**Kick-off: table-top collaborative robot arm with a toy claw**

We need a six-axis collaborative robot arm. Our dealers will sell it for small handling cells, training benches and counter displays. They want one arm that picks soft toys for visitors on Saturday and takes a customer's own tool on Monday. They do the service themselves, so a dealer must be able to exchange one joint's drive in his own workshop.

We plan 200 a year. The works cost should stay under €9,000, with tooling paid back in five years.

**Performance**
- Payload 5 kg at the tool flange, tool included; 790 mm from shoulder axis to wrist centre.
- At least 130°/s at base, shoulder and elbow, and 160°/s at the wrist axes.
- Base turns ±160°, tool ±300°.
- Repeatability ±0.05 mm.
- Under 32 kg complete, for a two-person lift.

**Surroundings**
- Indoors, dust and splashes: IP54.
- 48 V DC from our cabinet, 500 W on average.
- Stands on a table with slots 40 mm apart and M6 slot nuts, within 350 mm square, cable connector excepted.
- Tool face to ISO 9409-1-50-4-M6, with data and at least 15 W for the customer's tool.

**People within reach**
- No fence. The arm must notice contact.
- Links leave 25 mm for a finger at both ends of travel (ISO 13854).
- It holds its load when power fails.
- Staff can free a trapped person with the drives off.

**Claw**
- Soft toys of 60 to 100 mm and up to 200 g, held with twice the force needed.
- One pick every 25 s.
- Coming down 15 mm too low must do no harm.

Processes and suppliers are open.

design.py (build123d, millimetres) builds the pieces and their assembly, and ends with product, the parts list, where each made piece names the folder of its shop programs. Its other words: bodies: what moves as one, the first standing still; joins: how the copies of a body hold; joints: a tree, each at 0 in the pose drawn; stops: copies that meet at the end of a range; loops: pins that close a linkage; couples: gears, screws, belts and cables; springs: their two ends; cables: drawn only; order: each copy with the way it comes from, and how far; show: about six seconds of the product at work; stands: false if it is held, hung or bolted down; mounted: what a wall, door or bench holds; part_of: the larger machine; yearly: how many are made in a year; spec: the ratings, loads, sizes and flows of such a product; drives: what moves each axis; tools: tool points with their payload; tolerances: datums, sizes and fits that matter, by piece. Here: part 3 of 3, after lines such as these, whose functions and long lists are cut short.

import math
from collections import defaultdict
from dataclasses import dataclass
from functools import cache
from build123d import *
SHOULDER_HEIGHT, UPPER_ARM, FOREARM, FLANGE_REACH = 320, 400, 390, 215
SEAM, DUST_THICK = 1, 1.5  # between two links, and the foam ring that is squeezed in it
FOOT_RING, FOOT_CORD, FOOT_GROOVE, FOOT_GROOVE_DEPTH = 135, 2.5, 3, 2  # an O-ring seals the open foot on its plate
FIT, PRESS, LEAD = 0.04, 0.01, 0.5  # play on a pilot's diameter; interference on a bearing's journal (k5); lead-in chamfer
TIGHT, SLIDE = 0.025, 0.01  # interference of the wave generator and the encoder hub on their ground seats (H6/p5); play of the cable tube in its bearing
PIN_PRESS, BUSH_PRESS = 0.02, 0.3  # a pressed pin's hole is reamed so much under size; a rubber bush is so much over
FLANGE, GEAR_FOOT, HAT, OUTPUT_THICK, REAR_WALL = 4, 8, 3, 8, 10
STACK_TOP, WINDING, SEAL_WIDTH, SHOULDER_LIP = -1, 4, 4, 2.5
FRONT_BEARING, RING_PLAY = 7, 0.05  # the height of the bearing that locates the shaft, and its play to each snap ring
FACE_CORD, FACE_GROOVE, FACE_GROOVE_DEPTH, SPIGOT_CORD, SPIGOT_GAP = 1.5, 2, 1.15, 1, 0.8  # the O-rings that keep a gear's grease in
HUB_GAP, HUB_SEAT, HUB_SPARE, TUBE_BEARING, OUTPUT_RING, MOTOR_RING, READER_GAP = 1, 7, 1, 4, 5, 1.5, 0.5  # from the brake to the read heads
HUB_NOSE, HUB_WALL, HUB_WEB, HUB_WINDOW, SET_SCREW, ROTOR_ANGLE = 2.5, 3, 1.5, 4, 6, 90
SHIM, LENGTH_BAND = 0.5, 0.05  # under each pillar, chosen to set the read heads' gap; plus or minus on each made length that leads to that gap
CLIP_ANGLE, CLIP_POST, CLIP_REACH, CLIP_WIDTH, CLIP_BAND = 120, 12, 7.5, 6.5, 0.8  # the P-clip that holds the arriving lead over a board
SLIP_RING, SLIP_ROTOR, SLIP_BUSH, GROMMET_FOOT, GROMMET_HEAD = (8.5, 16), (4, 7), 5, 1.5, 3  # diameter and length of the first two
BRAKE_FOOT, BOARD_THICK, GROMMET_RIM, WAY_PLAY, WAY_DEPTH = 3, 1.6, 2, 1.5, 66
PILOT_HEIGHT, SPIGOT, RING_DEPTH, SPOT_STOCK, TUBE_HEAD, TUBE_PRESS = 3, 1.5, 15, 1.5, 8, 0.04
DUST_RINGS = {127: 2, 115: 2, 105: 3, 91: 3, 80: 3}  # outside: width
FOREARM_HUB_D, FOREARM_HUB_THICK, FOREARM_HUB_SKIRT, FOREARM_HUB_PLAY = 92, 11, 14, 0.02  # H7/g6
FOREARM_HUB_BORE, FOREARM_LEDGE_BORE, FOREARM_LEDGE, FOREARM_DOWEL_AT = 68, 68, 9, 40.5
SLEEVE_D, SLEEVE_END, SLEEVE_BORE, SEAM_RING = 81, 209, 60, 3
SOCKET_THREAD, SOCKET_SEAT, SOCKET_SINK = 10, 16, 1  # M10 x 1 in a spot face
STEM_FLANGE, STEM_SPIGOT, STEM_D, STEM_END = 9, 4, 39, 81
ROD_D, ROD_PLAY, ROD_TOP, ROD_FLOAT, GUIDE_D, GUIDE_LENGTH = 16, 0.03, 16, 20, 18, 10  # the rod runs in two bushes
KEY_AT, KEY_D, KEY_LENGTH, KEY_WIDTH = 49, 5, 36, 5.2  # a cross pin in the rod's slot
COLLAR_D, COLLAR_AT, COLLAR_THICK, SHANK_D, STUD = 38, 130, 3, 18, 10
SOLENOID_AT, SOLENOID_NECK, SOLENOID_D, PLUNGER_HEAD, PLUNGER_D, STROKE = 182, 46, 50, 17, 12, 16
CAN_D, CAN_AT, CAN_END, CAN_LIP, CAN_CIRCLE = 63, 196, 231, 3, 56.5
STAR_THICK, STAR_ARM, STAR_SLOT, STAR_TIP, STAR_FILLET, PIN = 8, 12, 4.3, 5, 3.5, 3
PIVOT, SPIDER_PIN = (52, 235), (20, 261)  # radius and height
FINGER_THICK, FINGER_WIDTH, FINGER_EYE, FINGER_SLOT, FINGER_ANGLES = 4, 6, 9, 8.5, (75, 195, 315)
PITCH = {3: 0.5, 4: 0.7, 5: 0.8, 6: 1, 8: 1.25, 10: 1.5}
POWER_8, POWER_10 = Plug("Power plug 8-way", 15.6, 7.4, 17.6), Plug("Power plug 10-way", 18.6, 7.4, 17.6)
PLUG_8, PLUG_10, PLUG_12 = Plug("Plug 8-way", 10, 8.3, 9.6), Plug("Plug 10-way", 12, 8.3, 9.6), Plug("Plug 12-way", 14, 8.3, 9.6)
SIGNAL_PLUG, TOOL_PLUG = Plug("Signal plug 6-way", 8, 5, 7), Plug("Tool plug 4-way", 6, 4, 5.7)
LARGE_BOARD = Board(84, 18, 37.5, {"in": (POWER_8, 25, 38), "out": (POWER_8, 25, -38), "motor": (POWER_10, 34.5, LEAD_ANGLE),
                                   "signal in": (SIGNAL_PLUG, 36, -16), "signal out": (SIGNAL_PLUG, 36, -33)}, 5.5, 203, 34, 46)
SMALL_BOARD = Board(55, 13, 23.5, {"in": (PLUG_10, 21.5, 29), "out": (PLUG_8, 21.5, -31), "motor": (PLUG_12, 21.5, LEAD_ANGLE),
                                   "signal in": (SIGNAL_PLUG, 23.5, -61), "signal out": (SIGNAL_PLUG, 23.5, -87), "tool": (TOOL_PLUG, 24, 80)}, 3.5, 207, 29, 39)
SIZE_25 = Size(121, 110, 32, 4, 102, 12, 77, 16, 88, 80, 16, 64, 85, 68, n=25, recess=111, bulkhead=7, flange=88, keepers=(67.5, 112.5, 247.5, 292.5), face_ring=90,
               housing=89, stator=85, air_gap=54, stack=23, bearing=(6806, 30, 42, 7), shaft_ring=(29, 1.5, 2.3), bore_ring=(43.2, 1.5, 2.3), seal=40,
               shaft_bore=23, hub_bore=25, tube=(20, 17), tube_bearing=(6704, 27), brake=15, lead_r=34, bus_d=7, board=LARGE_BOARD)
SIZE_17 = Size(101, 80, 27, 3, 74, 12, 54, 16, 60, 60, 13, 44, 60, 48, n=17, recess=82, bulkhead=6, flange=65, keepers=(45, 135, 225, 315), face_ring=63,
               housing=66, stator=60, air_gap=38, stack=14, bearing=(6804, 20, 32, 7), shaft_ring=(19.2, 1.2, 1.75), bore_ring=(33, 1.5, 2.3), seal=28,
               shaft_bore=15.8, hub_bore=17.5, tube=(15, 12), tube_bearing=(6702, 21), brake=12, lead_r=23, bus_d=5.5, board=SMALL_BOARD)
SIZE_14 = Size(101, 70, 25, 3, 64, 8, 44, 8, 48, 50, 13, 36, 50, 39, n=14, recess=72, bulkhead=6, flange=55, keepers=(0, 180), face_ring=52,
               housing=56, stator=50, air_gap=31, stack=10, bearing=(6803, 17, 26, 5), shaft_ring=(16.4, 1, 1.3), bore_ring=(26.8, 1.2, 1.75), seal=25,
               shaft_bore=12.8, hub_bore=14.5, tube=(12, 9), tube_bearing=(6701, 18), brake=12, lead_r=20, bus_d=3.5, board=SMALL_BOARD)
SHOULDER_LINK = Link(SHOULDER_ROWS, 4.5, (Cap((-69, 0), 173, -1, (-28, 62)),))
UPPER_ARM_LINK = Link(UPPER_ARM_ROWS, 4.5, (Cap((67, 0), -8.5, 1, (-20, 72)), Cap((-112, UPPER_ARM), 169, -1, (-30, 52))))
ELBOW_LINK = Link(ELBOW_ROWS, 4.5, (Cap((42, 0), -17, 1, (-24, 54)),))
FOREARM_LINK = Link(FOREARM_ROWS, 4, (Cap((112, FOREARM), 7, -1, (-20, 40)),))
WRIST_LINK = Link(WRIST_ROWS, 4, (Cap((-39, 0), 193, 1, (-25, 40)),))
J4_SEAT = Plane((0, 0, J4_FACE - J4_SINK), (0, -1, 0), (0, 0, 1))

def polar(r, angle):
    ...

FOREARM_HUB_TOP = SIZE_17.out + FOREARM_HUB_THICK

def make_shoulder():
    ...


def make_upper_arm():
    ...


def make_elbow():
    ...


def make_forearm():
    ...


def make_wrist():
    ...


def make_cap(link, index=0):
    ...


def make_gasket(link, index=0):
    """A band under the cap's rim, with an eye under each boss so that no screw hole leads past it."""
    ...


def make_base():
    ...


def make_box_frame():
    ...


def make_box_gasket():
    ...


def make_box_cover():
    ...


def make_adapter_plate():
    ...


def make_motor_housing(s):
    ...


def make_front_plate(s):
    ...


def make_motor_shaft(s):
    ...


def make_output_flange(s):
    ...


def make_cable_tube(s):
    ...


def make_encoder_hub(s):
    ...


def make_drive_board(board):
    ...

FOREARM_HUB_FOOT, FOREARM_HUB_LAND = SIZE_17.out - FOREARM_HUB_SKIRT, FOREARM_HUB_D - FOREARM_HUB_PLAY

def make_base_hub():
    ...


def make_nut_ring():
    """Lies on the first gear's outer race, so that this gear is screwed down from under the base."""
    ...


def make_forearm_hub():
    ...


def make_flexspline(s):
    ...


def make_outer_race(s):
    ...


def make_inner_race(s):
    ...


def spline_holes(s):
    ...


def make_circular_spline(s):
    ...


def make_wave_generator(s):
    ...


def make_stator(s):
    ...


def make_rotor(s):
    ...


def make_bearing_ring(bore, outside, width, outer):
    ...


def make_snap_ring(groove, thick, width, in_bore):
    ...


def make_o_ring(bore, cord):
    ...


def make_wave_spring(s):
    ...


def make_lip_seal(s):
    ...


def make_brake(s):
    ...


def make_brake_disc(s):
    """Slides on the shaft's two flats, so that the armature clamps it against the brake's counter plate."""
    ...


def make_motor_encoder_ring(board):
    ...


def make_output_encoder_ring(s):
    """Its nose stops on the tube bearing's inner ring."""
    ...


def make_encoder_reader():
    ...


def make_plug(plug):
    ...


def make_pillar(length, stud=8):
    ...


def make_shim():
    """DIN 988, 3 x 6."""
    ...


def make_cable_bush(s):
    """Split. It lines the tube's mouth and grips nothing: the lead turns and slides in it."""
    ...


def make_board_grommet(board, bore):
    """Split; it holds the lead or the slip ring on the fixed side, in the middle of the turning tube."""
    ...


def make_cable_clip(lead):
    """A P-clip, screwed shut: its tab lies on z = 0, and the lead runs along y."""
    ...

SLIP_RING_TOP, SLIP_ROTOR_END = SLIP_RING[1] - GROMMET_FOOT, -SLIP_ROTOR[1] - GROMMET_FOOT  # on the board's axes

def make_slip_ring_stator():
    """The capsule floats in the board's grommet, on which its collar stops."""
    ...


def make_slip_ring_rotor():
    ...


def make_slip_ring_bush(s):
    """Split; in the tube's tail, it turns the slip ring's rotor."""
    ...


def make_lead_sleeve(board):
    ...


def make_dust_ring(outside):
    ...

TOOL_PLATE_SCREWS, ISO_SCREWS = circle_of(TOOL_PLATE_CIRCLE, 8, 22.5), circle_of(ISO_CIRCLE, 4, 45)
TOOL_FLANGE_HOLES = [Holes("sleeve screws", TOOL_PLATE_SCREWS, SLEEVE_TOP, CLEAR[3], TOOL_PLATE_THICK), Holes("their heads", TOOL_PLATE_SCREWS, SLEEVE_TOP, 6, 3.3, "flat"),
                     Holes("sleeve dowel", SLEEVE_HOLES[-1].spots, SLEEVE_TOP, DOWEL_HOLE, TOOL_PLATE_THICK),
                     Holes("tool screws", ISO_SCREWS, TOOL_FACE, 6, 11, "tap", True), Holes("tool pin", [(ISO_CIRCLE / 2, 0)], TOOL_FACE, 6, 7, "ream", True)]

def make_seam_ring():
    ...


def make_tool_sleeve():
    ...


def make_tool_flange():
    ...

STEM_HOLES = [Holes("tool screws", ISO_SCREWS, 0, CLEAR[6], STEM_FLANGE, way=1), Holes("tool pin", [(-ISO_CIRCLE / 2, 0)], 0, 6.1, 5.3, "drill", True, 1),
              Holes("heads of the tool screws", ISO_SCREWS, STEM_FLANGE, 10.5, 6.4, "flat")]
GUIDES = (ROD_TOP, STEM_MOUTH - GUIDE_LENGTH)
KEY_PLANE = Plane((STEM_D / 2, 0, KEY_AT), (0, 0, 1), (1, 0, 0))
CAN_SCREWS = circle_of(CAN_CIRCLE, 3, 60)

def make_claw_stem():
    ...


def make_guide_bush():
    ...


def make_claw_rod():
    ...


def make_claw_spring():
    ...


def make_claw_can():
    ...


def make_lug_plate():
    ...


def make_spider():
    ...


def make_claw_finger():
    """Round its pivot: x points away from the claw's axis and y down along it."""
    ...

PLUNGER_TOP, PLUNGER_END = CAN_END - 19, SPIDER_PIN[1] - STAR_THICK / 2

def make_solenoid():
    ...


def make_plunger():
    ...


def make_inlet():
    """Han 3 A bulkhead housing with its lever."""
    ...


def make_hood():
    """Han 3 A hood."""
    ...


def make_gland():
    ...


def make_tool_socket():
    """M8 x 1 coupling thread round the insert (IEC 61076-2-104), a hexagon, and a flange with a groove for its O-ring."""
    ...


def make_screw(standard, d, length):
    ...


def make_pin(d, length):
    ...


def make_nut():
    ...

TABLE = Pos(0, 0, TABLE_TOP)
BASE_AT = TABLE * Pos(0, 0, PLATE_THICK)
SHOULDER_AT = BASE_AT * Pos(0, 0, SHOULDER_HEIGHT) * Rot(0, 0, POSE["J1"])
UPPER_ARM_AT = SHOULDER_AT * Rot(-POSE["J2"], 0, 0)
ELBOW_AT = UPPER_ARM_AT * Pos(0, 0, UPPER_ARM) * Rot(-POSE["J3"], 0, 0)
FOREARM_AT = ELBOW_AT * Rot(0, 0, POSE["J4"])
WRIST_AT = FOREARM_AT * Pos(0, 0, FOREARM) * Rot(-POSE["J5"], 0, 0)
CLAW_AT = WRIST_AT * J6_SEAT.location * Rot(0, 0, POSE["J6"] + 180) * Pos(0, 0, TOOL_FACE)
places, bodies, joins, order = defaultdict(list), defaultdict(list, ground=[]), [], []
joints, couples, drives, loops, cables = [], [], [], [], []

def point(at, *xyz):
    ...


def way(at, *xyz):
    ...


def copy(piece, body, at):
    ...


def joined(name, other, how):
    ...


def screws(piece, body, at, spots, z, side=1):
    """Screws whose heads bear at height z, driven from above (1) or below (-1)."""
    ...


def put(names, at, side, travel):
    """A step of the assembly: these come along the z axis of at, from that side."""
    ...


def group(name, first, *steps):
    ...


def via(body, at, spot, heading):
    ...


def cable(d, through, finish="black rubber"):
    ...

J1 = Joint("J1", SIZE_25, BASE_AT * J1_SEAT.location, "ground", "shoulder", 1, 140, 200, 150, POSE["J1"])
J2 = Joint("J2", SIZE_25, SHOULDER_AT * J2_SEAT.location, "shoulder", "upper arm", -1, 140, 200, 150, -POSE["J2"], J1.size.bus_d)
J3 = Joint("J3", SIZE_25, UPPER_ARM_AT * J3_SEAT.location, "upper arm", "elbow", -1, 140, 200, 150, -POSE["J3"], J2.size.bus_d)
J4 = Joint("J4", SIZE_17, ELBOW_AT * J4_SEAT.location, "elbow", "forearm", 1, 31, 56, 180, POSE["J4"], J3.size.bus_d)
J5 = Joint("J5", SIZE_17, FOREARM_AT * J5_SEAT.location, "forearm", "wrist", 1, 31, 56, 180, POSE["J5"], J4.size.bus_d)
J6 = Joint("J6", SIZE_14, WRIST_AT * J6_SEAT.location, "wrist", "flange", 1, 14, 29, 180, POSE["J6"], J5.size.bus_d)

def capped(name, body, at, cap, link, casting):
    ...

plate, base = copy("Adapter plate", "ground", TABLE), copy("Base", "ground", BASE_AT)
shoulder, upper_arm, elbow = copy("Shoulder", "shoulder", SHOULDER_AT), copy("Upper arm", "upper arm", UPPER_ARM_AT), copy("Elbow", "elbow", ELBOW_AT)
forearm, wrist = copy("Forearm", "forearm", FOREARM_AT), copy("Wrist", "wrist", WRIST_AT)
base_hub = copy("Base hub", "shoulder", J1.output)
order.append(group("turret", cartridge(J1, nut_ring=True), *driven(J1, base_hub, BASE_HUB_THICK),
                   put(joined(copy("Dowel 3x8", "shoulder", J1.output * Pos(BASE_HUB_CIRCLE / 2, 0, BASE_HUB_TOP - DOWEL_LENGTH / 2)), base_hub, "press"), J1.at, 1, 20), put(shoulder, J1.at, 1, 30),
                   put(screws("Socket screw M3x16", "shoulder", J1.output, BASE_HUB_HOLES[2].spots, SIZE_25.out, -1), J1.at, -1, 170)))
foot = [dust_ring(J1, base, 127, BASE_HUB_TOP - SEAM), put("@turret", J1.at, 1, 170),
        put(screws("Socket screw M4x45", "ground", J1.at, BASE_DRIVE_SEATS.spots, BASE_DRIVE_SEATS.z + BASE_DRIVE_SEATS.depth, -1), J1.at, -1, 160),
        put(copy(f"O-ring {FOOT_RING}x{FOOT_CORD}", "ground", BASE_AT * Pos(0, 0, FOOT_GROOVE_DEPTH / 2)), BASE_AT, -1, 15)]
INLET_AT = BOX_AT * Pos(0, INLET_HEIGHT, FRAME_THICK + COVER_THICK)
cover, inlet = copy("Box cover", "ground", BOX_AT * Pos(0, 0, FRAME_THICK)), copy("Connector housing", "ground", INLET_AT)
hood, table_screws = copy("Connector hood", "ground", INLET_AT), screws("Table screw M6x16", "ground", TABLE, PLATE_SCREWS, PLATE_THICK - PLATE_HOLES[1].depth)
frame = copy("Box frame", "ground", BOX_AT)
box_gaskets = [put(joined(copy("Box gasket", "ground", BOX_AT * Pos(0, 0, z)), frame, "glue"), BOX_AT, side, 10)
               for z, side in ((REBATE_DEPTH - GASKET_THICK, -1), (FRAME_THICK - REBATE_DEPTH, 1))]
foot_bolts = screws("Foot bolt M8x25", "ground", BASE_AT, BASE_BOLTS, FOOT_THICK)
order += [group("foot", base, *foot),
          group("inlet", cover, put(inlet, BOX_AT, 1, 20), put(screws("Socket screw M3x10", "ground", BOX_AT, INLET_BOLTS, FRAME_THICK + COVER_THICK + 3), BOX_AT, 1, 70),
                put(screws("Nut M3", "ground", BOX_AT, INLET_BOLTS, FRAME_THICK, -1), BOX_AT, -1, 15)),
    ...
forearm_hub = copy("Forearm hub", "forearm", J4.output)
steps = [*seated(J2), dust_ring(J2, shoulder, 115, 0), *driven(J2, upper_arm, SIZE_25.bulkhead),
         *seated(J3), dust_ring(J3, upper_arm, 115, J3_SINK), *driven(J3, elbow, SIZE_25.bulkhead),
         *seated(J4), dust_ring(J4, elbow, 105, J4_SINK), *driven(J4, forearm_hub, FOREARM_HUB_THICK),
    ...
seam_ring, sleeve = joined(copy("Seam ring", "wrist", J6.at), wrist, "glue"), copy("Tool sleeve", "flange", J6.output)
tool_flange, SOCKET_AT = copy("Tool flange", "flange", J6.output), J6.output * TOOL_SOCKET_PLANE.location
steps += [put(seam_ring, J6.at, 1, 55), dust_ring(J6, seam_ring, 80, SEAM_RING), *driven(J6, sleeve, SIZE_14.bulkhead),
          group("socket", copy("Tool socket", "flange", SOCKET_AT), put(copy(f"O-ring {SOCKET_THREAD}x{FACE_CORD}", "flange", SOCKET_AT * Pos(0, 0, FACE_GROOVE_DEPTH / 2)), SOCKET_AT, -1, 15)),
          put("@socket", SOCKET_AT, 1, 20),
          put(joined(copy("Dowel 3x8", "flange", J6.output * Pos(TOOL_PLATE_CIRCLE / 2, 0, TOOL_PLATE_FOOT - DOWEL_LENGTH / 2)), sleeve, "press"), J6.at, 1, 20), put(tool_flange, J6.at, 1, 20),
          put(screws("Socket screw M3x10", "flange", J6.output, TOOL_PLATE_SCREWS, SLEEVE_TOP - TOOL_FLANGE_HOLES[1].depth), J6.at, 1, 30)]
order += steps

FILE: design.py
CAPS = [("Shoulder", "shoulder", SHOULDER_AT, SHOULDER_LINK, 0, shoulder), ("Lower arm", "upper arm", UPPER_ARM_AT, UPPER_ARM_LINK, 0, upper_arm),
        ("Upper arm", "upper arm", UPPER_ARM_AT, UPPER_ARM_LINK, 1, upper_arm), ("Elbow", "elbow", ELBOW_AT, ELBOW_LINK, 0, elbow),
        ("Forearm", "forearm", FOREARM_AT, FOREARM_LINK, 0, forearm), ("Wrist", "wrist", WRIST_AT, WRIST_LINK, 0, wrist)]
for name, body, at, link, index, casting in CAPS:
    order += capped(name, body, at, link.caps[index], link, casting)

# The claw floats on its spring. The solenoid pulls the spider up, whose pins swing the three fingers shut.
HEAD_AT = CLAW_AT * Rot(0, 0, FINGER_ANGLES[0])
stem, rod, claw_spring = copy("Claw stem", "flange", CLAW_AT), copy("Claw rod", "claw", CLAW_AT), copy("Claw spring", "flange", CLAW_AT * Pos(0, 0, STEM_END))
guides = [joined(copy("Guide bush", "flange", CLAW_AT * Pos(0, 0, z)), stem, "press") for z in GUIDES]
key = joined(copy("Cross pin 5x36", "flange", CLAW_AT * KEY_PLANE.offset(-(STEM_D + KEY_LENGTH) / 2).location), stem, "press")
can, plunger = copy("Claw can", "claw", HEAD_AT), copy("Solenoid plunger", "plunger", HEAD_AT)
solenoid = joined(copy("Solenoid", "claw", HEAD_AT), can, "glue")
lug_plate, spider = copy("Claw lug plate", "claw", HEAD_AT * Pos(0, 0, PIVOT[1])), copy("Claw spider", "plunger", HEAD_AT * Pos(0, 0, SPIDER_PIN[1]))
head = [put([solenoid, plunger], HEAD_AT, 1, 70), put(lug_plate, HEAD_AT, 1, 40), put(screws("Socket screw M3x16", "claw", HEAD_AT, CAN_SCREWS, CAN_END + STAR_THICK), HEAD_AT, 1, 40),
        put(spider, HEAD_AT, 1, 20), put(screws("Socket screw M4x16", "plunger", HEAD_AT, [(0, 0)], PLUNGER_END + STAR_THICK), HEAD_AT, 1, 25)]
lever = lambda lift: math.degrees(math.atan2(SPIDER_PIN[1] - lift - PIVOT[1], PIVOT[0] - SPIDER_PIN[0]))
FINGER_SWING = math.ceil(lever(0) - lever(STROKE))
for k, angle in enumerate(FINGER_ANGLES):
    side, finger = CLAW_AT * Rot(0, 0, angle), f"finger {k + 1}"
    head.append({"put": [copy("Claw finger", finger, side * Pos(PIVOT[0], 0, PIVOT[1]) * Rot(90, 0, 0))], "from": way(side, 1, 0, 0), "travel": 60})
    for body, fork, (r, z) in (("claw", lug_plate, PIVOT), ("plunger", spider, SPIDER_PIN)):
        pin_at = side * Pos(r, STAR_ARM / 2, z) * Rot(90, 0, 0)
        head.append(put(joined(copy("Finger pin 3x12", body, pin_at), fork, "press"), pin_at, 1, 20))
    joints.append({"name": finger, "type": "hinge", "on": "claw", "moves": finger, "at": point(side, PIVOT[0], 0, PIVOT[1]), "axis": way(side, 0, -1, 0), "range": [0, FINGER_SWING]})
    loops.append({"between": [finger, "plunger"], "type": "slot", "at": point(side, SPIDER_PIN[0], 0, SPIDER_PIN[1]), "axis": way(side, 0, 1, 0),
                  "along": way(side, PIVOT[0] - SPIDER_PIN[0], 0, PIVOT[1] - SPIDER_PIN[1])})
joints[12:12] = [{"name": "float", "type": "slide", "on": "flange", "moves": "claw", "at": point(CLAW_AT, 0, 0, KEY_AT), "axis": way(CLAW_AT, 0, 0, -1), "range": [0, ROD_FLOAT]},
                 {"name": "grip", "type": "slide", "on": "claw", "moves": "plunger", "at": point(CLAW_AT, 0, 0, CAN_END), "axis": way(CLAW_AT, 0, 0, -1), "range": [0, STROKE]}]
drives.append({"joint": "grip", "by": [solenoid, plunger], "rated": 25, "peak": 90, "speed": 100})  # the pull at the start of the stroke, and seated
order += [group("claw stem", stem, put(guides[0], CLAW_AT, -1, 40), put(guides[1], CLAW_AT, 1, 20), put(claw_spring, CLAW_AT, 1, 20), put(rod, CLAW_AT, 1, 130), put(key, CLAW_AT * KEY_PLANE.location, 1, 55)),
          put(copy("Dowel 6x12", "flange", CLAW_AT * Pos(*STEM_HOLES[1].spots[0], -TOOL_FLANGE_HOLES[-1].depth)), CLAW_AT, 1, 20), put("@claw stem", CLAW_AT, 1, 20),
          put(screws("Thread-locked screw M6x12", "flange", CLAW_AT, ISO_SCREWS, STEM_FLANGE - STEM_HOLES[2].depth), CLAW_AT, 1, 200),
          group("claw head", can, *head), put("@claw head", CLAW_AT, 1, 30)]

# Supply and signals. The controller's cabinet is left out: it holds the 48 V, 30 A PELV supply, the braking resistor, and the contactor that the stop button opens.
#   Drive rail, 48 V behind that contactor and a 30 A electronic breaker: cabinet lead, connector (40 A a pole), then plug to plug through the boards of J1 to J6.
#   The large boards pass it on four contacts of 8.5 A a pole, with AWG 18. The small ones have four of 3 A, with AWG 22, and a 10 A fuse at their inlet.
#   The controller slows the axes so that all six draw less than 25 A together, and the last three less than 9 A.
#   The power stage of a small board is limited to 8 A, to keep it cool enough in its closed link.
#   Auxiliary rail, 48 V behind a 2 A fuse, which the stop button doesn't cut: it runs with CAN and two safe torque off lines through the signal plugs.
#   It feeds each board's 12 V and 3.3 V and its encoders, so J6 goes on counting its turns; the count is stored whenever its brake closes.
#   The stop button's two-channel relay lets the drives slow the arm, then opens the contactor and drops both safe torque off lines.
#   Each motor: its board's three-phase bridge, by the orange lead. Line 1 feeds the gate drivers, and line 2 works the timer's break input.
#   Each brake: 0.16 A from the auxiliary rail, by the red lead in the same plug, between two switches of its board, either of which closes it.
#   Line 2 holds the upper one on, with no controller between; the controller works the lower one, and drops it with line 1.
#   Both ends of the coil are read back at every stop and before every release, and a shorted switch or an earthed return bars the next start.
#   The pendant's hold-to-run release raises line 2 alone: it frees a stopped arm one joint at a time, with contactor and gate drivers still off.
#   Each encoder ring: its own read head, soldered under the board.
#   Tool socket: the auxiliary rail behind a resettable 0.5 A fuse on J6's board, and CAN, through that joint's slip ring (four circuits of 1 A).
#   Earth: the connector's earth contact, its housing, the bare cover, and by the cover's screws the base.
#   Claw solenoid: a fused constant-current driver in the cabinet, with a freewheel diode, by the outer cable over the elbow and the coiled lead.
#   A toy keeps the plunger from seating, so the driver gives the full 1 A (48 W) for the whole carry. On toys of 100 to 60 mm it pulls with 31 to 48 N,
#   of which the return spring takes 3: each tip presses with 3.1 to 4.3 N, and at a friction of 0.5 the three hold 470 to 650 g, against 200 g of toy.
#   A carry takes under 4 s. The controller starts one every 20 s at most (9.6 W in the mean, of 12), and sets down a toy that it has held for 15 s.
cable(11, [via("ground", INLET_AT, (0, 0, 102), (0, 0, 1)), via("ground", TABLE, (-18, -272, 38), (-0.7, -0.6, -0.4)), via("ground", TABLE, (-110, -300, 5.5), (-1, -0.2, 0))])
# The inlet's lead has a loop, so that it is plugged in with the box's cover laid aside.
cable(7, [via("ground", INLET_AT, (0, 0, -8), (0, 0, -1)), via("ground", BASE_AT, (22, -95, 40), (0.3, 0.2, 1)), via("ground", BASE_AT, (0, -95, 100), (-1, 0, 0)),
          via("ground", BASE_AT, (-24, -95, 40), (0, 0.3, -1)), via("ground", BASE_AT, (-15, -55, 12), (0.6, 1, -0.1)), via("ground", BASE_AT, (10, -25, 9), (1, 1, 0)), J1.plug("in", -1)])
# A bus lead is a loose bundle of high-flex cores in a braided sleeve, rated for 360 degrees of twist a metre, and is drawn as one round cable
# It comes finished: the two plugs for the board's outlet pass the tube one by one. Its joint grips it at the board's grommet only, and it lies free from there to the clip over the next board.
# With a slack turn in each short link, J1 to J5 twist 515, 615, 395, 510 and 390 mm of lead: 350, 167, 344, 353 and 333 degrees a metre at their limits.
# Each pair is a point of that way and its heading, on the link's axes
SLACK = [(J1, J2, SHOULDER_AT, [((-3, -14, -123), (0.3, -0.6, 1)), ((18, -19, -103), (1, 0.2, 0.3)), ((44, 2, -111), (0.3, 1, -0.8)), ((-7, 49, -127), (-1, -0.2, 0.1)),
                                ((-42, -2, -123), (-0.3, -1, 0.5)), ((-74, -14, -84), (-1, 0.9, 0.6))]),
         (J2, J3, UPPER_ARM_AT, [((83, 0, 37), (0.4, 0, 1)), ((50, -1, 131), (-0.8, 0, 1)), ((-26, -7, 214), (-1, -0.1, 1)), ((-111, -2, 307), (-0.6, 0.3, 1))]),
         (J3, J4, ELBOW_AT, [((38, -6, -18), (1, 0.4, -0.8)), ((58, 12, -22), (0.5, 1, 0.4)), ((68, 28, 12), (0.2, -0.4, 1)), ((63, 2, 64), (-0.7, 0.2, 1)), ((19, 33, 78), (-1, 0.1, -0.4))]),
         (J4, J5, FOREARM_AT, [((3, -13, 226), (0.3, -0.8, 1)), ((34, -31, 246), (1, 0.1, 0.1)), ((54, 14, 233), (-0.5, 1, -0.3)), ((12, 31, 242), (-1, -0.7, 0.8)),
                               ((23, -10, 270), (1, -0.6, 0.5)), ((62, -17, 291), (1, 0.1, 0.6)), ((116, -2, 341), (0.9, -0.1, 1))]),
         (J5, J6, WRIST_AT, [((-23, 9, -13), (-1, 0.5, -0.7)), ((-58, 15, -27), (-1, -0.2, 0.1)), ((-76, -16, 10), (0.3, -0.2, 1)), ((-47, -21, 47), (1, -0.3, 0.5)),
                             ((-3, -29, 53), (1, 0.2, 0.1)), ((21, -10, 59), (0.2, 1, 0.2))])]
for before, after, at, rows in SLACK:
    cable(after.fed_by, [*before.onward(), *(via(after.on, at, *row) for row in rows), *after.inward()])
# J6 turns too far for a twisting lead: the tool's leads end on the two sides of its slip ring.
_, tool_r, tool_angle = SMALL_BOARD.plugs["tool"]
cable(SIZE_14.bus_d, [J6.plug("tool", 1), J6.over(tool_r, tool_angle, SLIP_RING_TOP, (0, 0, 1)), J6.over(tool_r / 2, tool_angle, SLIP_RING_TOP + 11, (-1, 0, 0)), via("wrist", J6.board, (0, 0, SLIP_RING_TOP), (0, 0, -1))])
cable(SIZE_14.bus_d, [via("flange", J6.board, (0, 0, SLIP_ROTOR_END), (0, 0, -1)), J6.mouth(), via("flange", SOCKET_AT, (0, 0, -SLEEVE_D / 2 + 12), (0, 0, 1)), via("flange", SOCKET_AT, (0, 0, -9), (0, 0, 1))])
for joint in (J1, J2, J3, J4, J5, J6):
    for use in ("in", "out")[:1 if joint is J6 else 2]:
        cable(2.5, joint.signals(use))
COIL_R, COIL_TURNS = 9.5, 36
COIL_PATH = [Vector(p) for p in ((-66, 150, 122), (-47, 100, 226), (-26, 52, 330), (2, 32, 366), (32, 8, 372), (24, -22, 372))]  # on the wrist's axes
cable(9, [via("ground", TABLE, (-290, -330, 4.5), (1, 0.6, 0)), via("ground", TABLE, (-207, -262, 12), (0.7, 0.8, 0.35)), via("ground", TABLE, (-157, -190, 92), (0.4, 0.6, 0.85)),
          via("upper arm", TABLE, (-102, -102, 274), (0.22, 0.3, 1)), via("upper arm", TABLE, (-70, -42, 511), (0.09, 0.24, 1)), via("upper arm", TABLE, (-48, 1, 732), (0.12, 0.05, 1)),
          via("upper arm", UPPER_ARM_AT, (-38, -11, UPPER_ARM + 62.5), (0, 1, 0.18)), via("upper arm", UPPER_ARM_AT, (-48, 64, UPPER_ARM + 8), (-0.2, 0.15, -1)),
          via("forearm", TABLE, (-80, 200, 668), (-0.1, 1, -0.4)), via("forearm", WRIST_AT, COIL_PATH[0], COIL_PATH[1] - COIL_PATH[0])])
COIL_LINE = Edge.make_spline(COIL_PATH)
coil = [WRIST_AT * COIL_LINE.location_at(k / COIL_TURNS / 4, frame_method=FrameMethod.CORRECTED) * Rot(0, 0, 90 * k) for k in range(4 * COIL_TURNS + 1)]
cable(3, [*(via("claw", at, (COIL_R, 0, 0), (0, 2 * math.pi * COIL_R, COIL_LINE.length / COIL_TURNS)) for at in coil), via("claw", CLAW_AT, (0, -17, SOLENOID_AT), (0, 0, 1))])


def copies(piece, shape):
    return [at * shape for at in places[piece]]


if __name__ == "__main__":
    assembly = Compound(children=[
        *copies("Adapter plate", make_adapter_plate()),  # Adapter plate
        *copies("Base", make_base()),  # Base
        *copies("O-ring 135x2.5", make_o_ring(FOOT_RING, FOOT_CORD)),  # O-ring 135x2.5
        *copies("Shoulder", make_shoulder()),  # Shoulder
        *copies("Upper arm", make_upper_arm()),  # Upper arm
        *copies("Elbow", make_elbow()),  # Elbow
        *copies("Forearm", make_forearm()),  # Forearm
        *copies("Wrist", make_wrist()),  # Wrist
        *copies("Shoulder cap", make_cap(SHOULDER_LINK)),  # Shoulder cap
        *copies("Shoulder gasket", make_gasket(SHOULDER_LINK)),  # Shoulder gasket
        *copies("Lower arm cap", make_cap(UPPER_ARM_LINK)),  # Lower arm cap
        *copies("Lower arm gasket", make_gasket(UPPER_ARM_LINK)),  # Lower arm gasket
        *copies("Upper arm cap", make_cap(UPPER_ARM_LINK, 1)),  # Upper arm cap
        *copies("Upper arm gasket", make_gasket(UPPER_ARM_LINK, 1)),  # Upper arm gasket
        *copies("Elbow cap", make_cap(ELBOW_LINK)),  # Elbow cap
        *copies("Elbow gasket", make_gasket(ELBOW_LINK)),  # Elbow gasket
        *copies("Forearm cap", make_cap(FOREARM_LINK)),  # Forearm cap
        *copies("Forearm gasket", make_gasket(FOREARM_LINK)),  # Forearm gasket
        *copies("Wrist cap", make_cap(WRIST_LINK)),  # Wrist cap
        *copies("Wrist gasket", make_gasket(WRIST_LINK)),  # Wrist gasket
        *copies("Box frame", make_box_frame()),  # Box frame
        *copies("Box gasket", make_box_gasket()),  # Box gasket
        *copies("Box cover", make_box_cover()),  # Box cover
        *copies("Base hub", make_base_hub()),  # Base hub
        *copies("Nut ring", make_nut_ring()),  # Nut ring
        *copies("Forearm hub", make_forearm_hub()),  # Forearm hub
        *copies("Seam ring", make_seam_ring()),  # Seam ring
        *copies("Tool sleeve", make_tool_sleeve()),  # Tool sleeve
        *copies("Tool flange", make_tool_flange()),  # Tool flange
        *copies("Tool socket", make_tool_socket()),  # Tool socket
        *copies("O-ring 10x1.5", make_o_ring(SOCKET_THREAD, FACE_CORD)),  # O-ring 10x1.5
        *copies("Motor housing 25", make_motor_housing(SIZE_25)),  # Motor housing 25
        *copies("Front plate 25", make_front_plate(SIZE_25)),  # Front plate 25
        *copies("Motor shaft 25", make_motor_shaft(SIZE_25)),  # Motor shaft 25
        *copies("Output flange 25", make_output_flange(SIZE_25)),  # Output flange 25
        *copies("Cable tube 25", make_cable_tube(SIZE_25)),  # Cable tube 25
        *copies("Stator 25", make_stator(SIZE_25)),  # Stator 25
        *copies("Rotor 25", make_rotor(SIZE_25)),  # Rotor 25
        *copies("Flexspline 25", make_flexspline(SIZE_25)),  # Flexspline 25
        *copies("Circular spline 25", make_circular_spline(SIZE_25)),  # Circular spline 25
        *copies("Wave generator 25", make_wave_generator(SIZE_25)),  # Wave generator 25
        *copies("Wave spring 25", make_wave_spring(SIZE_25)),  # Wave spring 25
        *copies("Lip seal 25", make_lip_seal(SIZE_25)),  # Lip seal 25
        *copies("Brake 25", make_brake(SIZE_25)),  # Brake 25
        *copies("Brake disc 25", make_brake_disc(SIZE_25)),  # Brake disc 25
        *copies("Encoder hub 25", make_encoder_hub(SIZE_25)),  # Encoder hub 25
        *copies("Output encoder ring 25", make_output_encoder_ring(SIZE_25)),  # Output encoder ring 25
        *copies("Cable bush 25", make_cable_bush(SIZE_25)),  # Cable bush 25
        *copies("Board grommet 25", make_board_grommet(LARGE_BOARD, SIZE_25.bus_d)),  # Board grommet 25
        *copies("Crossed roller bearing outer ring 25", make_outer_race(SIZE_25)),  # Crossed roller bearing outer ring 25
        *copies("Crossed roller bearing inner ring 25", make_inner_race(SIZE_25)),  # Crossed roller bearing inner ring 25
        *copies("Bearing 6806 inner ring", make_bearing_ring(*SIZE_25.bearing[1:], False)),  # Bearing 6806 inner ring
        *copies("Bearing 6806 outer ring", make_bearing_ring(*SIZE_25.bearing[1:], True)),  # Bearing 6806 outer ring
        *copies("Bearing 6704 inner ring", make_bearing_ring(SIZE_25.tube[0], SIZE_25.tube_bearing[1], TUBE_BEARING, False)),  # Bearing 6704 inner ring
        *copies("Bearing 6704 outer ring", make_bearing_ring(SIZE_25.tube[0], SIZE_25.tube_bearing[1], TUBE_BEARING, True)),  # Bearing 6704 outer ring
        *copies("Shaft snap ring 30", make_snap_ring(*SIZE_25.shaft_ring, False)),  # Shaft snap ring 30
        *copies("Bore snap ring 42", make_snap_ring(*SIZE_25.bore_ring, True)),  # Bore snap ring 42
        *copies("O-ring 90x1.5", make_o_ring(SIZE_25.face_ring, FACE_CORD)),  # O-ring 90x1.5
        *copies("O-ring 66x1", make_o_ring(SIZE_25.mouth - 2 * SPIGOT_CORD, SPIGOT_CORD)),  # O-ring 66x1
        *copies("Motor housing 17", make_motor_housing(SIZE_17)),  # Motor housing 17
        *copies("Front plate 17", make_front_plate(SIZE_17)),  # Front plate 17
        *copies("Motor shaft 17", make_motor_shaft(SIZE_17)),  # Motor shaft 17
        *copies("Output flange 17", make_output_flange(SIZE_17)),  # Output flange 17
        *copies("Cable tube 17", make_cable_tube(SIZE_17)),  # Cable tube 17
        *copies("Stator 17", make_stator(SIZE_17)),  # Stator 17
        *copies("Rotor 17", make_rotor(SIZE_17)),  # Rotor 17
        *copies("Flexspline 17", make_flexspline(SIZE_17)),  # Flexspline 17
        *copies("Circular spline 17", make_circular_spline(SIZE_17)),  # Circular spline 17
        *copies("Wave generator 17", make_wave_generator(SIZE_17)),  # Wave generator 17
        *copies("Wave spring 17", make_wave_spring(SIZE_17)),  # Wave spring 17
        *copies("Lip seal 17", make_lip_seal(SIZE_17)),  # Lip seal 17
        *copies("Brake 17", make_brake(SIZE_17)),  # Brake 17
        *copies("Brake disc 17", make_brake_disc(SIZE_17)),  # Brake disc 17
        *copies("Encoder hub 17", make_encoder_hub(SIZE_17)),  # Encoder hub 17
        *copies("Output encoder ring 17", make_output_encoder_ring(SIZE_17)),  # Output encoder ring 17
        *copies("Cable bush 17", make_cable_bush(SIZE_17)),  # Cable bush 17
        *copies("Board grommet 17", make_board_grommet(SMALL_BOARD, SIZE_17.bus_d)),  # Board grommet 17
        *copies("Crossed roller bearing outer ring 17", make_outer_race(SIZE_17)),  # Crossed roller bearing outer ring 17
        *copies("Crossed roller bearing inner ring 17", make_inner_race(SIZE_17)),  # Crossed roller bearing inner ring 17
        *copies("Bearing 6804 inner ring", make_bearing_ring(*SIZE_17.bearing[1:], False)),  # Bearing 6804 inner ring
        *copies("Bearing 6804 outer ring", make_bearing_ring(*SIZE_17.bearing[1:], True)),  # Bearing 6804 outer ring
        *copies("Bearing 6702 inner ring", make_bearing_ring(SIZE_17.tube[0], SIZE_17.tube_bearing[1], TUBE_BEARING, False)),  # Bearing 6702 inner ring
        *copies("Bearing 6702 outer ring", make_bearing_ring(SIZE_17.tube[0], SIZE_17.tube_bearing[1], TUBE_BEARING, True)),  # Bearing 6702 outer ring
        *copies("Shaft snap ring 20", make_snap_ring(*SIZE_17.shaft_ring, False)),  # Shaft snap ring 20
        *copies("Bore snap ring 32", make_snap_ring(*SIZE_17.bore_ring, True)),  # Bore snap ring 32
        *copies("O-ring 63x1.5", make_o_ring(SIZE_17.face_ring, FACE_CORD)),  # O-ring 63x1.5
        *copies("O-ring 46x1", make_o_ring(SIZE_17.mouth - 2 * SPIGOT_CORD, SPIGOT_CORD)),  # O-ring 46x1
        *copies("Motor housing 14", make_motor_housing(SIZE_14)),  # Motor housing 14
        *copies("Front plate 14", make_front_plate(SIZE_14)),  # Front plate 14
        *copies("Motor shaft 14", make_motor_shaft(SIZE_14)),  # Motor shaft 14
        *copies("Output flange 14", make_output_flange(SIZE_14)),  # Output flange 14
        *copies("Cable tube 14", make_cable_tube(SIZE_14)),  # Cable tube 14
        *copies("Stator 14", make_stator(SIZE_14)),  # Stator 14
        *copies("Rotor 14", make_rotor(SIZE_14)),  # Rotor 14
        *copies("Flexspline 14", make_flexspline(SIZE_14)),  # Flexspline 14
        *copies("Circular spline 14", make_circular_spline(SIZE_14)),  # Circular spline 14
        *copies("Wave generator 14", make_wave_generator(SIZE_14)),  # Wave generator 14
        *copies("Wave spring 14", make_wave_spring(SIZE_14)),  # Wave spring 14
        *copies("Lip seal 14", make_lip_seal(SIZE_14)),  # Lip seal 14
        *copies("Brake 14", make_brake(SIZE_14)),  # Brake 14
        *copies("Brake disc 14", make_brake_disc(SIZE_14)),  # Brake disc 14
        *copies("Encoder hub 14", make_encoder_hub(SIZE_14)),  # Encoder hub 14
        *copies("Output encoder ring 14", make_output_encoder_ring(SIZE_14)),  # Output encoder ring 14
        *copies("Cable bush 14", make_cable_bush(SIZE_14)),  # Cable bush 14
        *copies("Board grommet 14", make_board_grommet(SMALL_BOARD, SLIP_RING[0] - BUSH_PRESS)),  # Board grommet 14
        *copies("Crossed roller bearing outer ring 14", make_outer_race(SIZE_14)),  # Crossed roller bearing outer ring 14
        *copies("Crossed roller bearing inner ring 14", make_inner_race(SIZE_14)),  # Crossed roller bearing inner ring 14
        *copies("Bearing 6803 inner ring", make_bearing_ring(*SIZE_14.bearing[1:], False)),  # Bearing 6803 inner ring
        *copies("Bearing 6803 outer ring", make_bearing_ring(*SIZE_14.bearing[1:], True)),  # Bearing 6803 outer ring
        *copies("Bearing 6701 inner ring", make_bearing_ring(SIZE_14.tube[0], SIZE_14.tube_bearing[1], TUBE_BEARING, False)),  # Bearing 6701 inner ring
        *copies("Bearing 6701 outer ring", make_bearing_ring(SIZE_14.tube[0], SIZE_14.tube_bearing[1], TUBE_BEARING, True)),  # Bearing 6701 outer ring
        *copies("Shaft snap ring 17", make_snap_ring(*SIZE_14.shaft_ring, False)),  # Shaft snap ring 17
        *copies("Bore snap ring 26", make_snap_ring(*SIZE_14.bore_ring, True)),  # Bore snap ring 26
        *copies("O-ring 52x1.5", make_o_ring(SIZE_14.face_ring, FACE_CORD)),  # O-ring 52x1.5
        *copies("O-ring 37x1", make_o_ring(SIZE_14.mouth - 2 * SPIGOT_CORD, SPIGOT_CORD)),  # O-ring 37x1
        *copies("Lead sleeve 84", make_lead_sleeve(LARGE_BOARD)),  # Lead sleeve 84
        *copies("Lead sleeve 55", make_lead_sleeve(SMALL_BOARD)),  # Lead sleeve 55
        *copies("Drive board 84", make_drive_board(LARGE_BOARD)),  # Drive board 84
        *copies("Drive board 55", make_drive_board(SMALL_BOARD)),  # Drive board 55
        *copies("Motor encoder ring 46", make_motor_encoder_ring(LARGE_BOARD)),  # Motor encoder ring 46
        *copies("Motor encoder ring 39", make_motor_encoder_ring(SMALL_BOARD)),  # Motor encoder ring 39
        *copies("Power plug 8-way", make_plug(POWER_8)),  # Power plug 8-way
        *copies("Power plug 10-way", make_plug(POWER_10)),  # Power plug 10-way
        *copies("Plug 8-way", make_plug(PLUG_8)),  # Plug 8-way
        *copies("Plug 10-way", make_plug(PLUG_10)),  # Plug 10-way
        *copies("Plug 12-way", make_plug(PLUG_12)),  # Plug 12-way
        *copies("Signal plug 6-way", make_plug(SIGNAL_PLUG)),  # Signal plug 6-way
        *copies("Tool plug 4-way", make_plug(TOOL_PLUG)),  # Tool plug 4-way
        *copies("Encoder reader", make_encoder_reader()),  # Encoder reader
        *copies("Pillar M3x30", make_pillar(SIZE_25.pillar)),  # Pillar M3x30
        *copies("Pillar M3x27", make_pillar(SIZE_14.pillar)),  # Pillar M3x27
        *copies("Pillar M3x12", make_pillar(CLIP_POST, 6)),  # Pillar M3x12
        *copies("Pillar shim", make_shim()),  # Pillar shim
        *copies("Cable clip 7", make_cable_clip(SIZE_25.bus_d)),  # Cable clip 7
        *copies("Cable clip 5.5", make_cable_clip(SIZE_17.bus_d)),  # Cable clip 5.5
        *copies("Slip ring stator", make_slip_ring_stator()),  # Slip ring stator
        *copies("Slip ring rotor", make_slip_ring_rotor()),  # Slip ring rotor
        *copies("Slip ring bush", make_slip_ring_bush(SIZE_14)),  # Slip ring bush
        *copies("Dust ring 127", make_dust_ring(127)),  # Dust ring 127
        *copies("Dust ring 115", make_dust_ring(115)),  # Dust ring 115
        *copies("Dust ring 105", make_dust_ring(105)),  # Dust ring 105
        *copies("Dust ring 91", make_dust_ring(91)),  # Dust ring 91
        *copies("Dust ring 80", make_dust_ring(80)),  # Dust ring 80
        *copies("Connector housing", make_inlet()),  # Connector housing
        *copies("Connector hood", make_hood()),  # Connector hood
        *copies("Cable gland", make_gland()),  # Cable gland
        *copies("Claw stem", make_claw_stem()),  # Claw stem
        *copies("Guide bush", make_guide_bush()),  # Guide bush
        *copies("Claw rod", make_claw_rod()),  # Claw rod
        *copies("Claw spring", make_claw_spring()),  # Claw spring
        *copies("Claw can", make_claw_can()),  # Claw can
        *copies("Claw finger", make_claw_finger()),  # Claw finger
        *copies("Solenoid", make_solenoid()),  # Solenoid
        *copies("Claw lug plate", make_lug_plate()),  # Claw lug plate
        *copies("Claw spider", make_spider()),  # Claw spider
        *copies("Solenoid plunger", make_plunger()),  # Solenoid plunger
        *copies("Socket screw M3x10", make_screw("ISO4762", 3, 10)),  # Socket screw M3x10
        *copies("Socket screw M3x16", make_screw("ISO4762", 3, 16)),  # Socket screw M3x16
        *copies("Socket screw M3x20", make_screw("ISO4762", 3, 20)),  # Socket screw M3x20
        *copies("Socket screw M3x25", make_screw("ISO4762", 3, 25)),  # Socket screw M3x25
        *copies("Socket screw M3x30", make_screw("ISO4762", 3, 30)),  # Socket screw M3x30
        *copies("Socket screw M4x12", make_screw("ISO4762", 4, 12)),  # Socket screw M4x12
        *copies("Socket screw M4x16", make_screw("ISO4762", 4, 16)),  # Socket screw M4x16
        *copies("Socket screw M4x25", make_screw("ISO4762", 4, 25)),  # Socket screw M4x25
        *copies("Socket screw M4x30", make_screw("ISO4762", 4, 30)),  # Socket screw M4x30
        *copies("Socket screw M4x35", make_screw("ISO4762", 4, 35)),  # Socket screw M4x35
        *copies("Socket screw M4x45", make_screw("ISO4762", 4, 45)),  # Socket screw M4x45
        *copies("Thread-locked screw M6x12", make_screw("ISO4762", 6, 12)),  # Thread-locked screw M6x12
        *copies("Cover screw M3x10", make_screw("ISO4762", 3, 10)),  # Cover screw M3x10
        *copies("Table screw M6x16", make_screw("ISO4762", 6, 16)),  # Table screw M6x16
        *copies("Foot bolt M8x25", make_screw("ISO4762", 8, 25)),  # Foot bolt M8x25
        *copies("Button screw M3x6", make_screw("ISO7380", 3, 6)),  # Button screw M3x6
        *copies("Button screw M3x25", make_screw("ISO7380", 3, 25)),  # Button screw M3x25
        *copies("Countersunk screw M4x16", make_screw("ISO10642", 4, 16)),  # Countersunk screw M4x16
        *copies("Set screw M3x6", make_screw("ISO4026", 3, SET_SCREW)),  # Set screw M3x6
        *copies("Dowel 3x8", make_pin(3, 8)),  # Dowel 3x8
        *copies("Dowel 6x12", make_pin(6, 12)),  # Dowel 6x12
        *copies("Dowel 6x16", make_pin(6, 16)),  # Dowel 6x16
        *copies("Finger pin 3x12", make_pin(3, 12)),  # Finger pin 3x12
        *copies("Cross pin 5x36", make_pin(KEY_D, KEY_LENGTH)),  # Cross pin 5x36
        *copies("Nut M3", make_nut()),  # Nut M3
    ])


# ================================================================ product
WHITE, BLUE = "#f4f2f6 gloss paint", "#0a55c4 gloss paint"
# Every screw is set with thread lock, but for the cover screws, whose caps it would crack.
SCREWS = {f"{kind} M{d}x{length}": (standard, d, length) for kind, standard, sizes in (
    ("Socket screw", "ISO4762", ((3, 10), (3, 16), (3, 20), (3, 25), (3, 30), (4, 12), (4, 16), (4, 25), (4, 30), (4, 35), (4, 45))), ("Thread-locked screw", "ISO4762", ((6, 12),)), ("Cover screw", "ISO4762", ((3, 10),)),
    ("Table screw", "ISO4762", ((6, 16),)), ("Foot bolt", "ISO4762", ((8, 25),)), ("Button screw", "ISO7380", ((3, 6), (3, 25))),
    ("Countersunk screw", "ISO10642", ((4, 16),)), ("Set screw", "ISO4026", ((3, SET_SCREW),))) for d, length in sizes}
CONNECTOR = "Han 3 A connector: bulkhead housing with gasket and locking lever, hood, and Han Q 3/4 inserts, 3 contacts of 40 A, 4 of 10 A and earth"
SOLENOID = "pull solenoid 48 V, 48 W at 25% duty and 12 W continuous, with thermal cut-out and a 3 N return spring, 16 mm stroke, 25 N open and 90 N seated at 1 A"
CAPSULE = f"capsule slip ring {SLIP_RING[0]} x {SLIP_RING[1]}, 4 circuits of 1 A, 60 V, gold on gold, for CAN, with its leads"
PINS = {"Dowel 3x8": (3, 8), "Dowel 6x12": (6, 12), "Dowel 6x16": (6, 16), "Finger pin 3x12": (3, 12), "Cross pin 5x36": (KEY_D, KEY_LENGTH)}
PLUGS = {POWER_8: ("Molex Micro-Fit 3.0", "8 ways of 8.5 A", 4), POWER_10: ("Molex Micro-Fit 3.0", "10 ways of 8.5 A", 5), PLUG_8: ("JST PUD", "8 ways of 3 A", 1.5),
         PLUG_10: ("JST PUD", "10 ways of 3 A", 1.8), PLUG_12: ("JST PUD", "12 ways of 3 A", 2),
         SIGNAL_PLUG: ("Hirose DF11", "6 ways of 2 A", 0.5), TOOL_PLUG: ("Molex Pico-Clasp", "4 ways of 1 A", 0.2)}
# grams of flexspline, circular spline, wave generator, outer race, inner race, stator, rotor, brake, brake disc; motor watts; brake N m
CATALOGUE = {25: (105, 200, 175, 500, 200, 520, 190, 290, 25, 500, 2), 17: (60, 110, 75, 190, 120, 180, 64, 110, 10, 150, 0.4), 14: (50, 65, 42, 160, 85, 95, 30, 100, 8, 80, 0.3)}


def made(name, material, finish, **more):
    return {name: {"folder": name.lower().replace(" ", "_"), "material": material, "finish": finish, **more}}


def bought(name, what, material, finish, grams, **more):
    return {name: {"bought": what, "material": material, "finish": finish, "grams": grams, **more}}


def thread(male, d, spot, z0, z1, pitch=None):
    return {"male": male, "d": d, "pitch": pitch or PITCH[d], "from": [*spot, z0], "to": [*spot, z1]}


def spacer(length, stud=8):
    return bought(f"Pillar M3x{length}", f"hexagon spacer M3 x {length}, male and female", "brass", "brass", round(0.21 * length),
                  threads=[thread(True, 3, (0, 0), 0, -stud), thread(False, 3, (0, 0), length, length - 7)])


def fits(face, *rounds, levels=()):
    """A drawing of round faces: the face (diameter, z) that the piece seats on, its fits (diameter, z, band), of which the first is the datum,
    and the faces (diameter, z) whose height over the seat is held closely.
    """
    spot = lambda d, z: [*polar(d / 2, 100), z]  # between the holes
    return {"general": "ISO 2768-mK", "datums": [spot(d, z) for d, z, *_ in (face, rounds[0])],
            "features": [{"at": spot(d, z), "size": band} for d, z, band in rounds] + [{"at": spot(d, z), "place": LENGTH_BAND} for d, z in levels]}

def cartridge_fits(s):
    n, seat, b, journal, tube_seat = s.n, s.bearing[2], s.board, s.journal + PRESS, s.tube_bearing[1] - PRESS
    return {f"Motor housing {n}": fits((s.d - 1, FLANGE), (s.stator, 1, "H6"), (s.housing - FIT, -5, "h7"), (seat, s.rear_bearing + 2, "H6"), levels=[(seat + 4, s.back)]),
            f"Front plate {n}": fits((s.d - 1, FLANGE), (s.stator + PRESS, 2, "js6"), (s.hat, GEAR_FOOT + 0.5, "js6"), (seat, s.lip - 2, "H6"), levels=[(seat - 2, s.lip)]),
            f"Motor shaft {n}": fits((s.journal + 1.5, FRONT_BEARING), (journal, FRONT_BEARING + 2, "js5"), (journal, s.floor - 2, "js5"), (s.shaft_end + TIGHT, s.cam_foot + 3, "js5"),
                                     (s.hub_bore + TIGHT, s.hub_top, "js5"), levels=[(s.hub_bore + 1, s.hub_nose)]),
            f"Output flange {n}": fits((s.flange - 1, s.gear_top), (s.mouth - FIT, s.gear_top - 0.5, "h7"), (s.pilot - FIT, s.out + 1, "h7"), (s.tube[0], s.out, "H7")),
            f"Cable tube {n}": fits((sum(s.tube) / 2, s.tube_top), (s.tube[0] + TUBE_PRESS, s.out, "js6"), (s.tube[0] - SLIDE, s.tube_bearing_z + 2, "js6")),
            f"Encoder hub {n}": fits((s.hub_bore + 2, s.hub_nose), (s.hub_bore, s.hub_top, "H6"), (tube_seat, s.tube_bearing_z + 2, "JS6"), (b.motor_ring_bore - FIT, s.tube_end + 0.5, "h7"),
                                     levels=[(tube_seat - 1, s.tail_end - HUB_SPARE), (b.motor_ring - 3, s.tube_end + MOTOR_RING)])}


FOREARM_SEAT_Z = J4_SEAT.origin.Z + FOREARM_HUB_TOP
FOREARM_FITS = {"Forearm": fits((FOREARM_LEDGE_BORE + 4, FOREARM_SEAT_Z), (FOREARM_HUB_D, FOREARM_SEAT_Z - 5, "H7")),
                "Forearm hub": fits((FOREARM_LEDGE_BORE + 4, FOREARM_HUB_TOP), (FOREARM_HUB_LAND, FOREARM_HUB_TOP - 5, [-0.014, 0.008]), (SIZE_17.pilot, SIZE_17.out + 2, "H7"))}  # 92 g6


def cartridge_pieces(s):
    n, (flex, spline, cam, outer, inner, stator, rotor, brake, disc, watts, holds) = s.n, CATALOGUE[s.n]
    gear = (f"strain wave reducer size {n}, ratio {s.ratio - 1}, high-torque hollow hat type (SHG-{n}-{s.ratio - 1}-2SH-SP), with crossed roller bearing; "
            f"to order: rigid wave generator with no Oldham coupling, on a short hub bored {s.shaft_end} H6 with a flat, and pilot bore {s.hat} H6")
    motor, spring_brake = f"frameless servo motor {s.stator} x {s.stack}, 48 V {watts} W, 3000 rpm", f"spring-applied holding brake {holds} N m, 48 V"
    tapped = [thread(False, s.screw, spot, s.gear_top, s.ring_top + 1) for spot in spline_holes(s).spots]
    named = lambda number, bore, outside, width, grams: {"bought": f"ball bearing {number}, {bore} x {outside} x {width}", "material": "bearing steel 100Cr6", "finish": "steel", "grams": grams}
    main, tail = {"bought": f"BEARING {s.bearing[0]}"} if n < 25 else named(*s.bearing, 12), named(s.tube_bearing[0], s.tube[0], s.tube_bearing[1], TUBE_BEARING, s.tube[0] / 8)
    snap_grams = lambda groove, thick, width: round(math.pi * groove * thick * width * 7.85e-3, 1)
    set_screw = {"male": False, "d": 3, "pitch": PITCH[3], "from": [s.board.output_ring / 2, 0, s.ring_screw_z], "to": [s.tube[0] / 2, 0, s.ring_screw_z]}
    return {
        **made(f"Motor housing {n}", "aluminium 6061-T6", "aluminium"), **made(f"Front plate {n}", "aluminium 6061-T6", "aluminium"),
        **made(f"Output flange {n}", "aluminium 7075-T6", "aluminium"), **made(f"Cable tube {n}", "aluminium 6061-T6", "aluminium"), **made(f"Motor shaft {n}", "alloy steel 42CrMo4", "steel"),
        **made(f"Encoder hub {n}", "free-cutting steel 11SMnPb30", "blackened steel"),
        **bought(f"Flexspline {n}", gear, "steel", "steel", flex), **bought(f"Circular spline {n}", gear, "steel", "blackened steel", spline, threads=tapped),
        **bought(f"Wave generator {n}", gear, "steel", "steel", cam), **bought(f"Crossed roller bearing outer ring {n}", gear, "steel", "blackened steel", outer),
        **bought(f"Crossed roller bearing inner ring {n}", gear, "steel", "steel", inner),
        **bought(f"Stator {n}", motor, "steel", "copper", stator), **bought(f"Rotor {n}", motor, "steel", "nickel", rotor),
        **bought(f"Brake {n}", spring_brake, "steel", "zinc steel", brake), **bought(f"Brake disc {n}", spring_brake, "steel", "blackened steel", disc),
        **{f"Bearing {number} {side} ring": what for number, what in ((s.bearing[0], main), (s.tube_bearing[0], tail)) for side in ("inner", "outer")},
        **bought(f"Shaft snap ring {s.journal}", f"snap ring Seeger SW {s.journal}, a spring clip for a shaft", "spring steel", "blackened steel", snap_grams(*s.shaft_ring), flexible=True),
        **bought(f"Bore snap ring {s.bearing[2]}", f"snap ring Seeger SB {s.bearing[2]}, a spring clip for a bore", "spring steel", "blackened steel", snap_grams(*s.bore_ring), flexible=True),
        **{f"O-ring {size}": {"bought": f"ORING {size}"} for size in (f"{s.face_ring}x{FACE_CORD}", f"{s.mouth - 2 * SPIGOT_CORD}x{SPIGOT_CORD}")},
        **bought(f"Wave spring {n}", f"wave spring washer for a {s.bearing[2]} mm bore", "spring steel", "blackened steel", 1, flexible=True),
        **bought(f"Lip seal {n}", f"shaft seal {s.journal} x {s.seal} x {SEAL_WIDTH}", "rubber FKM", "brown rubber", 3),
        **bought(f"Motor encoder ring {s.board.motor_ring}", f"axial magnetic encoder ring {s.board.motor_ring_bore} x {s.board.motor_ring} x {MOTOR_RING}", "steel", "dark grey plastic", 5),
        **bought(f"Output encoder ring {n}", f"absolute magnetic encoder ring on a hub, 19 bit, bore {s.tube[0]}", "aluminium", "dark grey plastic", 8, threads=[set_screw]),
        **bought(f"Cable bush {n}", f"split cable bushing for a {s.tube[1]} mm hole, smooth bore {s.tube[1] - 2}", "PA6", "black plastic", 0.7),
        **bought(f"Board grommet {n}", f"split cable grommet for a {s.board.hole} mm hole in a {BOARD_THICK} mm panel, to grip {SLIP_RING[0] if s is J6.size else s.bus_d}", "rubber NBR", "black rubber", 1.5),
        **spacer(s.pillar),
        **bought(f"Lead sleeve {s.board.d}", f"cable grommet sleeve for a {s.board.lead_d + 1.5} mm hole", "silicone", "black rubber", 0.2),
        **made(f"Drive board {s.board.d}", "FR4", "green")}


pieces = {**made("Adapter plate", "aluminium 6061-T6", "aluminium"), **made("Box frame", "aluminium 6061-T6", WHITE), **made("Box cover", "stainless steel 304", "stainless steel"),
          **made("Box gasket", "rubber EPDM", "black rubber"),
          **made("Tool sleeve", "aluminium 6061-T6", WHITE), **made("Claw spring", "stainless steel 304", "stainless steel"), **made("Claw finger", "stainless steel 304", "chrome"),
          **made("Claw rod", "stainless steel 303", "chrome"), **made("Tool flange", "aluminium 7075-T6", "aluminium"),
          **cartridge_pieces(SIZE_25), **cartridge_pieces(SIZE_17), **cartridge_pieces(SIZE_14),
          **bought("Encoder reader", "magnetic encoder read head for one axial ring, SPI, 3.3 V", "FR4", "black plastic", 1),
          **bought("Tool socket", "M8 panel socket, 4 poles, 60 V 4 A, IP67, mounting thread M10 x 1", "brass", "nickel", 9, threads=[thread(True, SOCKET_THREAD, (0, 0), 0, -9, 1), thread(False, 8, (0, 0), 8, 2, 1)]),
          **bought("Guide bush", f"wrapped plain bush with a PTFE lining, {ROD_D} x {GUIDE_D} x {GUIDE_LENGTH} (ISO 3547)", "PTFE", "dark grey plastic", 4),
          **spacer(CLIP_POST, 6), **bought("Pillar shim", f"shim rings DIN 988 3 x 6, {SHIM} thick as drawn, chosen from 0 to 1 in steps of 0.1", "steel", "steel", 0.1),
          **bought("Slip ring stator", CAPSULE, "PC", "black plastic", 3), **bought("Slip ring rotor", CAPSULE, "PC", "black plastic", 1),
          **bought("Slip ring bush", f"split cable grommet for a {SIZE_14.tube[1]} mm hole, to grip {SLIP_ROTOR[0]}", "rubber NBR", "black rubber", 0.4),
          **made("Nut ring", "mild steel S235", "zinc steel"),
          **bought("Connector housing", CONNECTOR, "zinc", "#8c9096 paint", 60),
          **bought("Connector hood", CONNECTOR, "zinc", "#8c9096 paint", 70, threads=[thread(False, 20, (0, 0), 77, 68, 1.5)]),
          **bought("Cable gland", "cable gland M20 x 1.5", "brass", "nickel", 35, threads=[thread(True, 20, (0, 0), 0, -7, 1.5)]),
          **bought("Solenoid", SOLENOID, "steel", "copper", 390, threads=[thread(True, STUD, (0, 0), SOLENOID_AT, SOLENOID_AT - 12)]),
          **bought("Solenoid plunger", SOLENOID, "steel", "nickel", 55, threads=[thread(False, 4, (0, 0), PLUNGER_END, PLUNGER_END - 10)]),
          "Nut M3": {"bought": "ISO4032 M3"}, **{f"O-ring {size}": {"bought": f"ORING {size}"} for size in (f"{SOCKET_THREAD}x{FACE_CORD}", f"{FOOT_RING}x{FOOT_CORD}")},
          **{name: {"bought": f"{standard} M{d}x{length}"} for name, (standard, d, length) in SCREWS.items()},
          **{name: {"bought": f"ISO2338 {d}x{length}"} for name, (d, length) in PINS.items()}}
pieces["Table screw M6x16"]["hosted"] = True
pieces["Countersunk screw M4x16"]["finish"] = WHITE
for name in ("Foot bolt M8x25", "Button screw M3x25", "Cover screw M3x10"):
    pieces[name]["finish"] = "zinc steel"
for lead in (SIZE_25.bus_d, SIZE_17.bus_d):
    pieces |= bought(f"Cable clip {lead}", f"P-clip for a {lead} mm cable, M3", "PA6", "black plastic", 0.3)
for plug, (series, ways, grams) in PLUGS.items():
    pieces |= bought(plug.name, f"{series} header with its keyed plug, {ways}", "PA6", "white plastic", grams)
for name in ("Base", "Shoulder", "Upper arm", "Elbow", "Forearm", "Wrist"):
    pieces |= made(name, "aluminium A356", WHITE)
for name, *_ in CAPS:
    pieces |= made(f"{name} cap", "PC-ABS", BLUE) | made(f"{name} gasket", "rubber EPDM", "black rubber")
for name in ("Base hub", "Forearm hub", "Seam ring"):
    pieces |= made(name, "aluminium 6061-T6", "aluminium")
for name in ("Claw stem", "Claw can", "Claw lug plate", "Claw spider"):
    pieces |= made(name, "aluminium 6061-T6", "chrome")
for outside, width in DUST_RINGS.items():
    pieces |= bought(f"Dust ring {outside}", f"self-adhesive dust seal {outside - 2 * width} x {outside} x {DUST_THICK}, closed-cell foam with a PTFE face", "foam", "dark grey rubber", 0.5)

product = {
    "name": "Six-axis collaborative robot arm with claw",
    "yearly": 200,
    "pieces": pieces,
    "bodies": dict(bodies),
    "joins": joins,
    "joints": joints,
    "couples": couples,
    "loops": loops,
    "drives": drives,
    "stops": [{"joint": "float", "at": at, "between": [rod, key]} for at in (0, ROD_FLOAT)],
    "springs": [{"copy": claw_spring, "from": ["flange", point(CLAW_AT, 0, 0, STEM_END)], "to": ["claw", point(CLAW_AT, 0, 0, COLLAR_AT)]}],
    "tools": [{"on": tool_flange, "at": point(CLAW_AT, 0, 0, 0), "payload_kg": 5}],  # the claw counts toward it
    "cables": cables,
    "tolerances": {**cartridge_fits(SIZE_25), **cartridge_fits(SIZE_17), **cartridge_fits(SIZE_14), **FOREARM_FITS},
    "order": order,
    "stands": False,
    "mounted": [plate, *table_screws],
    "part_of": "robot cell with a slotted table",  # the table screws go into its slot nuts
    "show": [{"move": {"J1": -40, "J2": 12, "J3": 1, "J5": -13, "J6": 60}, "seconds": 1.6}, {"move": {"grip": STROKE}, "seconds": 0.4},
             {"move": {"J1": 20, "J2": -15, "J3": -10, "J5": 10}, "seconds": 1.2}, {"move": {"J1": 70, "J2": 15, "J3": -25, "J4": 45, "J5": -20, "J6": -120}, "seconds": 1.5},
             {"move": {"grip": 0}, "seconds": 0.4}, {"move": {"J1": 0, "J2": 0, "J3": 0, "J4": 0, "J5": 0, "J6": 0}, "seconds": 1.5}],
    "spec": {"grams": 24900, "volts": 48, "watts": 500, "ip": 54, "mates": [[tool_flange, "PCD 50"], [base, "PCD 160"]]},
}
